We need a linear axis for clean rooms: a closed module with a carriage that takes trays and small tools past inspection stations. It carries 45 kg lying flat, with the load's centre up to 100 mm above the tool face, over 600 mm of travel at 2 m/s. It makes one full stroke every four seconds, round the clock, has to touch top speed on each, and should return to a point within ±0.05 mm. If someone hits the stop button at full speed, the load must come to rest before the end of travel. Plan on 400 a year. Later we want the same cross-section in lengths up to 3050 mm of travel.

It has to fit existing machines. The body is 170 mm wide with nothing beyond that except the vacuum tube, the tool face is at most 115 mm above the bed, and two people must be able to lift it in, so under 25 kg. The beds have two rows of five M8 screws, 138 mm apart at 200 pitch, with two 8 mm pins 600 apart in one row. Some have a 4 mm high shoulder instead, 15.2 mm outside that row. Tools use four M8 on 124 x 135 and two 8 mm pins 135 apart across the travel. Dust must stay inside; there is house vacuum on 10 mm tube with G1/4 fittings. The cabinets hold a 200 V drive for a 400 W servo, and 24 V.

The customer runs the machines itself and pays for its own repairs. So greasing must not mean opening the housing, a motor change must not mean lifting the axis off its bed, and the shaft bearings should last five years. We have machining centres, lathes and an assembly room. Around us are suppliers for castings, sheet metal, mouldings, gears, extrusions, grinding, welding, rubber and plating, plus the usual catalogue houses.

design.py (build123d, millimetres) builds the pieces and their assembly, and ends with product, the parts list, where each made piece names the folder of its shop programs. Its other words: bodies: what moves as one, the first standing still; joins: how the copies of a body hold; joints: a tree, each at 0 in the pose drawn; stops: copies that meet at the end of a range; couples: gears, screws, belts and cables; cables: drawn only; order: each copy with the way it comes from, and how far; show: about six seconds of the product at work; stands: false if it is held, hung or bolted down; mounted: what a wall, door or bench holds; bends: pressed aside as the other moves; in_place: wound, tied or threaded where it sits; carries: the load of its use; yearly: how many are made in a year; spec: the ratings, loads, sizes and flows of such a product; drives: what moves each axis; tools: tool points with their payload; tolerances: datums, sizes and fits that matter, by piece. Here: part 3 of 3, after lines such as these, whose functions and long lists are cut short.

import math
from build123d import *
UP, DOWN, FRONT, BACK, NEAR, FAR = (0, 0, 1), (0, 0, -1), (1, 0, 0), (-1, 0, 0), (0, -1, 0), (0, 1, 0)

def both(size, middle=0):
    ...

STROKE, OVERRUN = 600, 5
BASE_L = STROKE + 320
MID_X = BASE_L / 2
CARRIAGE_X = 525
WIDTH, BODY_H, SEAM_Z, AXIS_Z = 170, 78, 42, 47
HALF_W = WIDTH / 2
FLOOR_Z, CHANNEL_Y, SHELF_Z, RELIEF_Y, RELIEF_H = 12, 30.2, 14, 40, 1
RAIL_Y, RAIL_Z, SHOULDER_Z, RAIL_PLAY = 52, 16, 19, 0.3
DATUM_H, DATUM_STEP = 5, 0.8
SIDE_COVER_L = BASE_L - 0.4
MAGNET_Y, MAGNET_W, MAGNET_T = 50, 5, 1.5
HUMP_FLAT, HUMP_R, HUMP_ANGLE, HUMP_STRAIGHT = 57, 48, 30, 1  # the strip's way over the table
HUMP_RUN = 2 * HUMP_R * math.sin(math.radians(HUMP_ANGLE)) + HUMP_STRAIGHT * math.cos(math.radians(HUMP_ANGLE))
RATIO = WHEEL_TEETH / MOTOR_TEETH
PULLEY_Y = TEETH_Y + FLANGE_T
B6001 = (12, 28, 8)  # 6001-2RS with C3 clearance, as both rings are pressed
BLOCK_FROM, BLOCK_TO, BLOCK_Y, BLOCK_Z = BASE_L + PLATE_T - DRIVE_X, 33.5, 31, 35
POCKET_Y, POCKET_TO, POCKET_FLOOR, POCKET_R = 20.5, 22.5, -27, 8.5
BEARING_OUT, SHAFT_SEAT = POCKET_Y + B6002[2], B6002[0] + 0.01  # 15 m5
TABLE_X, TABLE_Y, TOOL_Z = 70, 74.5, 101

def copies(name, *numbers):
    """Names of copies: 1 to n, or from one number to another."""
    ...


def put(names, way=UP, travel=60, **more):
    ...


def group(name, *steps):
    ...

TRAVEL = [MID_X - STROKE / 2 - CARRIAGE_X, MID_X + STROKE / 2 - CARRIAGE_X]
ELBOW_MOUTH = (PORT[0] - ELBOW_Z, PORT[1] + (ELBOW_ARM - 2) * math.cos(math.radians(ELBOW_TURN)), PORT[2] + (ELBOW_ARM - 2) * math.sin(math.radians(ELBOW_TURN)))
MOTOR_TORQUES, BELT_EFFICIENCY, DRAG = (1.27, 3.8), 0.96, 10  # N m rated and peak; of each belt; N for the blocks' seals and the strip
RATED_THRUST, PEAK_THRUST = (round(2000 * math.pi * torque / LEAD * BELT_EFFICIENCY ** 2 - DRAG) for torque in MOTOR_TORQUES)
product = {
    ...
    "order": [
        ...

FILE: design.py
        put("@idler cap", BACK, 80), put(copies("Cap screw", 2), BACK, 30), put("Tension screw-1", BACK),  # 600 N in each run, the peak pull; only then are the fork screws tightened
        group("table", put("Table-1"), put("Grease nipple-1", NEAR, 20), put("Grease nipple-2", FAR, 20)),
        put("@table"), put(copies("Table screw", 8)),  # a film of flange sealant under its legs closes the grease grooves
        put(copies("Strip guide", 2)), put(copies("Guide screw, thread lock", 4)),
        group("motor pulley", put("Motor pulley-1"), put("Pulley flange-3", FAR, 20), put("Clamp collar-1", FAR, 20)),
        group("motor", put(["Servo motor-1", "Motor shaft-1", "Power plug-1", "Encoder plug-1"]), put("@motor pulley", NEAR), put("Collar screw, thread lock-1", DOWN, 40)),
        put("Motor nut plate-1", NEAR, 30), put("Motor tension screw-1", FRONT, 20), put("@motor", FAR), put(copies("Motor screw", 4), FAR, 110),
        put("Reduction belt-1", NEAR), put("Motor pulley flange-1", NEAR, 20), put("Motor pulley screw, thread lock-1", NEAR, 30),
        # The tension screw draws the motor out to 125 N in each run, half the peak pull; then the motor's screws are tightened to 4 N m.
        # That is 240 N on the motor's shaft, 24.5 mm from its flange, where 245 N is allowed.
        group("housing", put("Reduction housing-1"), put("Housing gasket-1", FAR, 20)),
        put("@housing", NEAR), put(copies("Housing screw", 4), NEAR), put("Window-1"), put(copies("Window screw", 4)),
        *[group(f"side {k}", put(f"Side cover-{k}"), put(f"Magnet strip-{k}")) for k in (1, 2)],
        put("@side 1", NEAR), put("@side 2", FAR), put(copies("Side cover screw", 10)), put(copies("Land screw", 4)),
        put("Sealing strip-1"),
        group("carriage cover", put("Carriage cover-1"), put(copies("Slide bar", 2), DOWN, 20), put(copies("Slide bar screw", 4), DOWN, 20)), put("@carriage cover"),
        # The cover forms the hump while both ends of the strip are free. One end is clamped, the carriage is run to the other to lay the strip flat, and that end is clamped last.
        put("Strip clamp-1"), put(copies("Strip screw", 2)), put("Strip clamp-2"), put(copies("Strip screw", 3, 4)),
    ],
    "show": [{"move": {"travel": TRAVEL[1]}, "seconds": 1.2}, {"move": {"travel": TRAVEL[0]}, "seconds": 2.2}, {"move": {"travel": 0}, "seconds": 1.6}],
    # At working speed the drive's software limits begin the ramp in time for each end. Until it has found home it moves at 0.25 m/s at most, which the limit sensors,
    # 2 mm past the stroke, stop before the buffers. These take about 0.5 m/s at full load, not the top speed; the blocks stay on the rails however far they are squeezed.
    "stops": [{"joint": "travel", "at": TRAVEL[0] - OVERRUN, "between": ["Saddle-1", "Buffer-1"]}, {"joint": "travel", "at": TRAVEL[1] + OVERRUN, "between": ["Saddle-1", "Buffer-3"]}],
    "stands": False, "mounted": ["Base-1"],
    "carries": [{"on": ["Table-1"], "newtons": 441}],
    "tolerances": {
        "Base": {"general": "ISO 2768-mK", "datums": [[MID_X, -60, 0], [MID_X, DATUM_STEP - HALF_W, DATUM_H / 2]],
                 "features": [*[{"at": [MID_X + 10, y, RAIL_Z], "place": 0.04} for y in both(RAIL_Y)], *[{"at": [x, 0, FLOOR_Z / 2], "place": 0.08} for x in (0, BASE_L)]]},
        "Side cover": {"general": "ISO 2768-mK", "features": [{"at": [x, HALF_W - 3, BODY_H - 15], "place": 0.08} for x in both(SIDE_COVER_L / 2)]},
        "Pulley block": {"general": "ISO 2768-mK", "datums": [[BLOCK_FROM, 0, -BLOCK_Z + 4], [0, -BLOCK_Y, -BLOCK_Z + 4]],
                         "features": [{"at": [0, y, 0], "size": "H7", "position": 0.05, "ra": 0.8} for y in both(POCKET_Y + 5)]},
        "Drive shaft": {"general": "ISO 2768-mK", "features": [{"at": [-SHAFT_SEAT / 2, 0, z], "size": "js5", "ra": 0.4} for z in both(POCKET_Y + 5)]},
        "Idler pulley": {"general": "ISO 2768-mK", "features": [{"at": [0, 0, z], "size": "JS7", "ra": 0.8} for z in both(PULLEY_Y - B6001[2] / 2)]},
    },
    "spec": {
        "grams": 20000,
        "size": [None, None, TOOL_Z], "volts": 200, "watts": 400, "rpm": 3000, "use": "indoor, clean room",
        "mates": [["Idler cap-1", "G1/4"], ["Table-1", "M8"], ["Base-1", "M8"]],
        # Room air enters by the gaps under the carriage and leaves by the elbow.
        "flows": [{"of": "air", "bar": -0.1, "in": [CARRIAGE_X - HUMP_FLAT - HUMP_RUN / 2, -MAGNET_Y, BODY_H + 2], "out": list(ELBOW_MOUTH), "bore": 6}],
        "work": [{"drive": "travel", "by": "motor", "out": "travel", "travel": STROKE, "newtons": RATED_THRUST, "rated": RATED_THRUST}],
        "loads": [{"on": "Table-1", "newtons": 441, "way": list(DOWN), "at": [CARRIAGE_X, 0, TOOL_Z]}, {"joint": "drive shaft", "newton_metres": MOTOR_TORQUES[1] * RATIO}],
    },
}
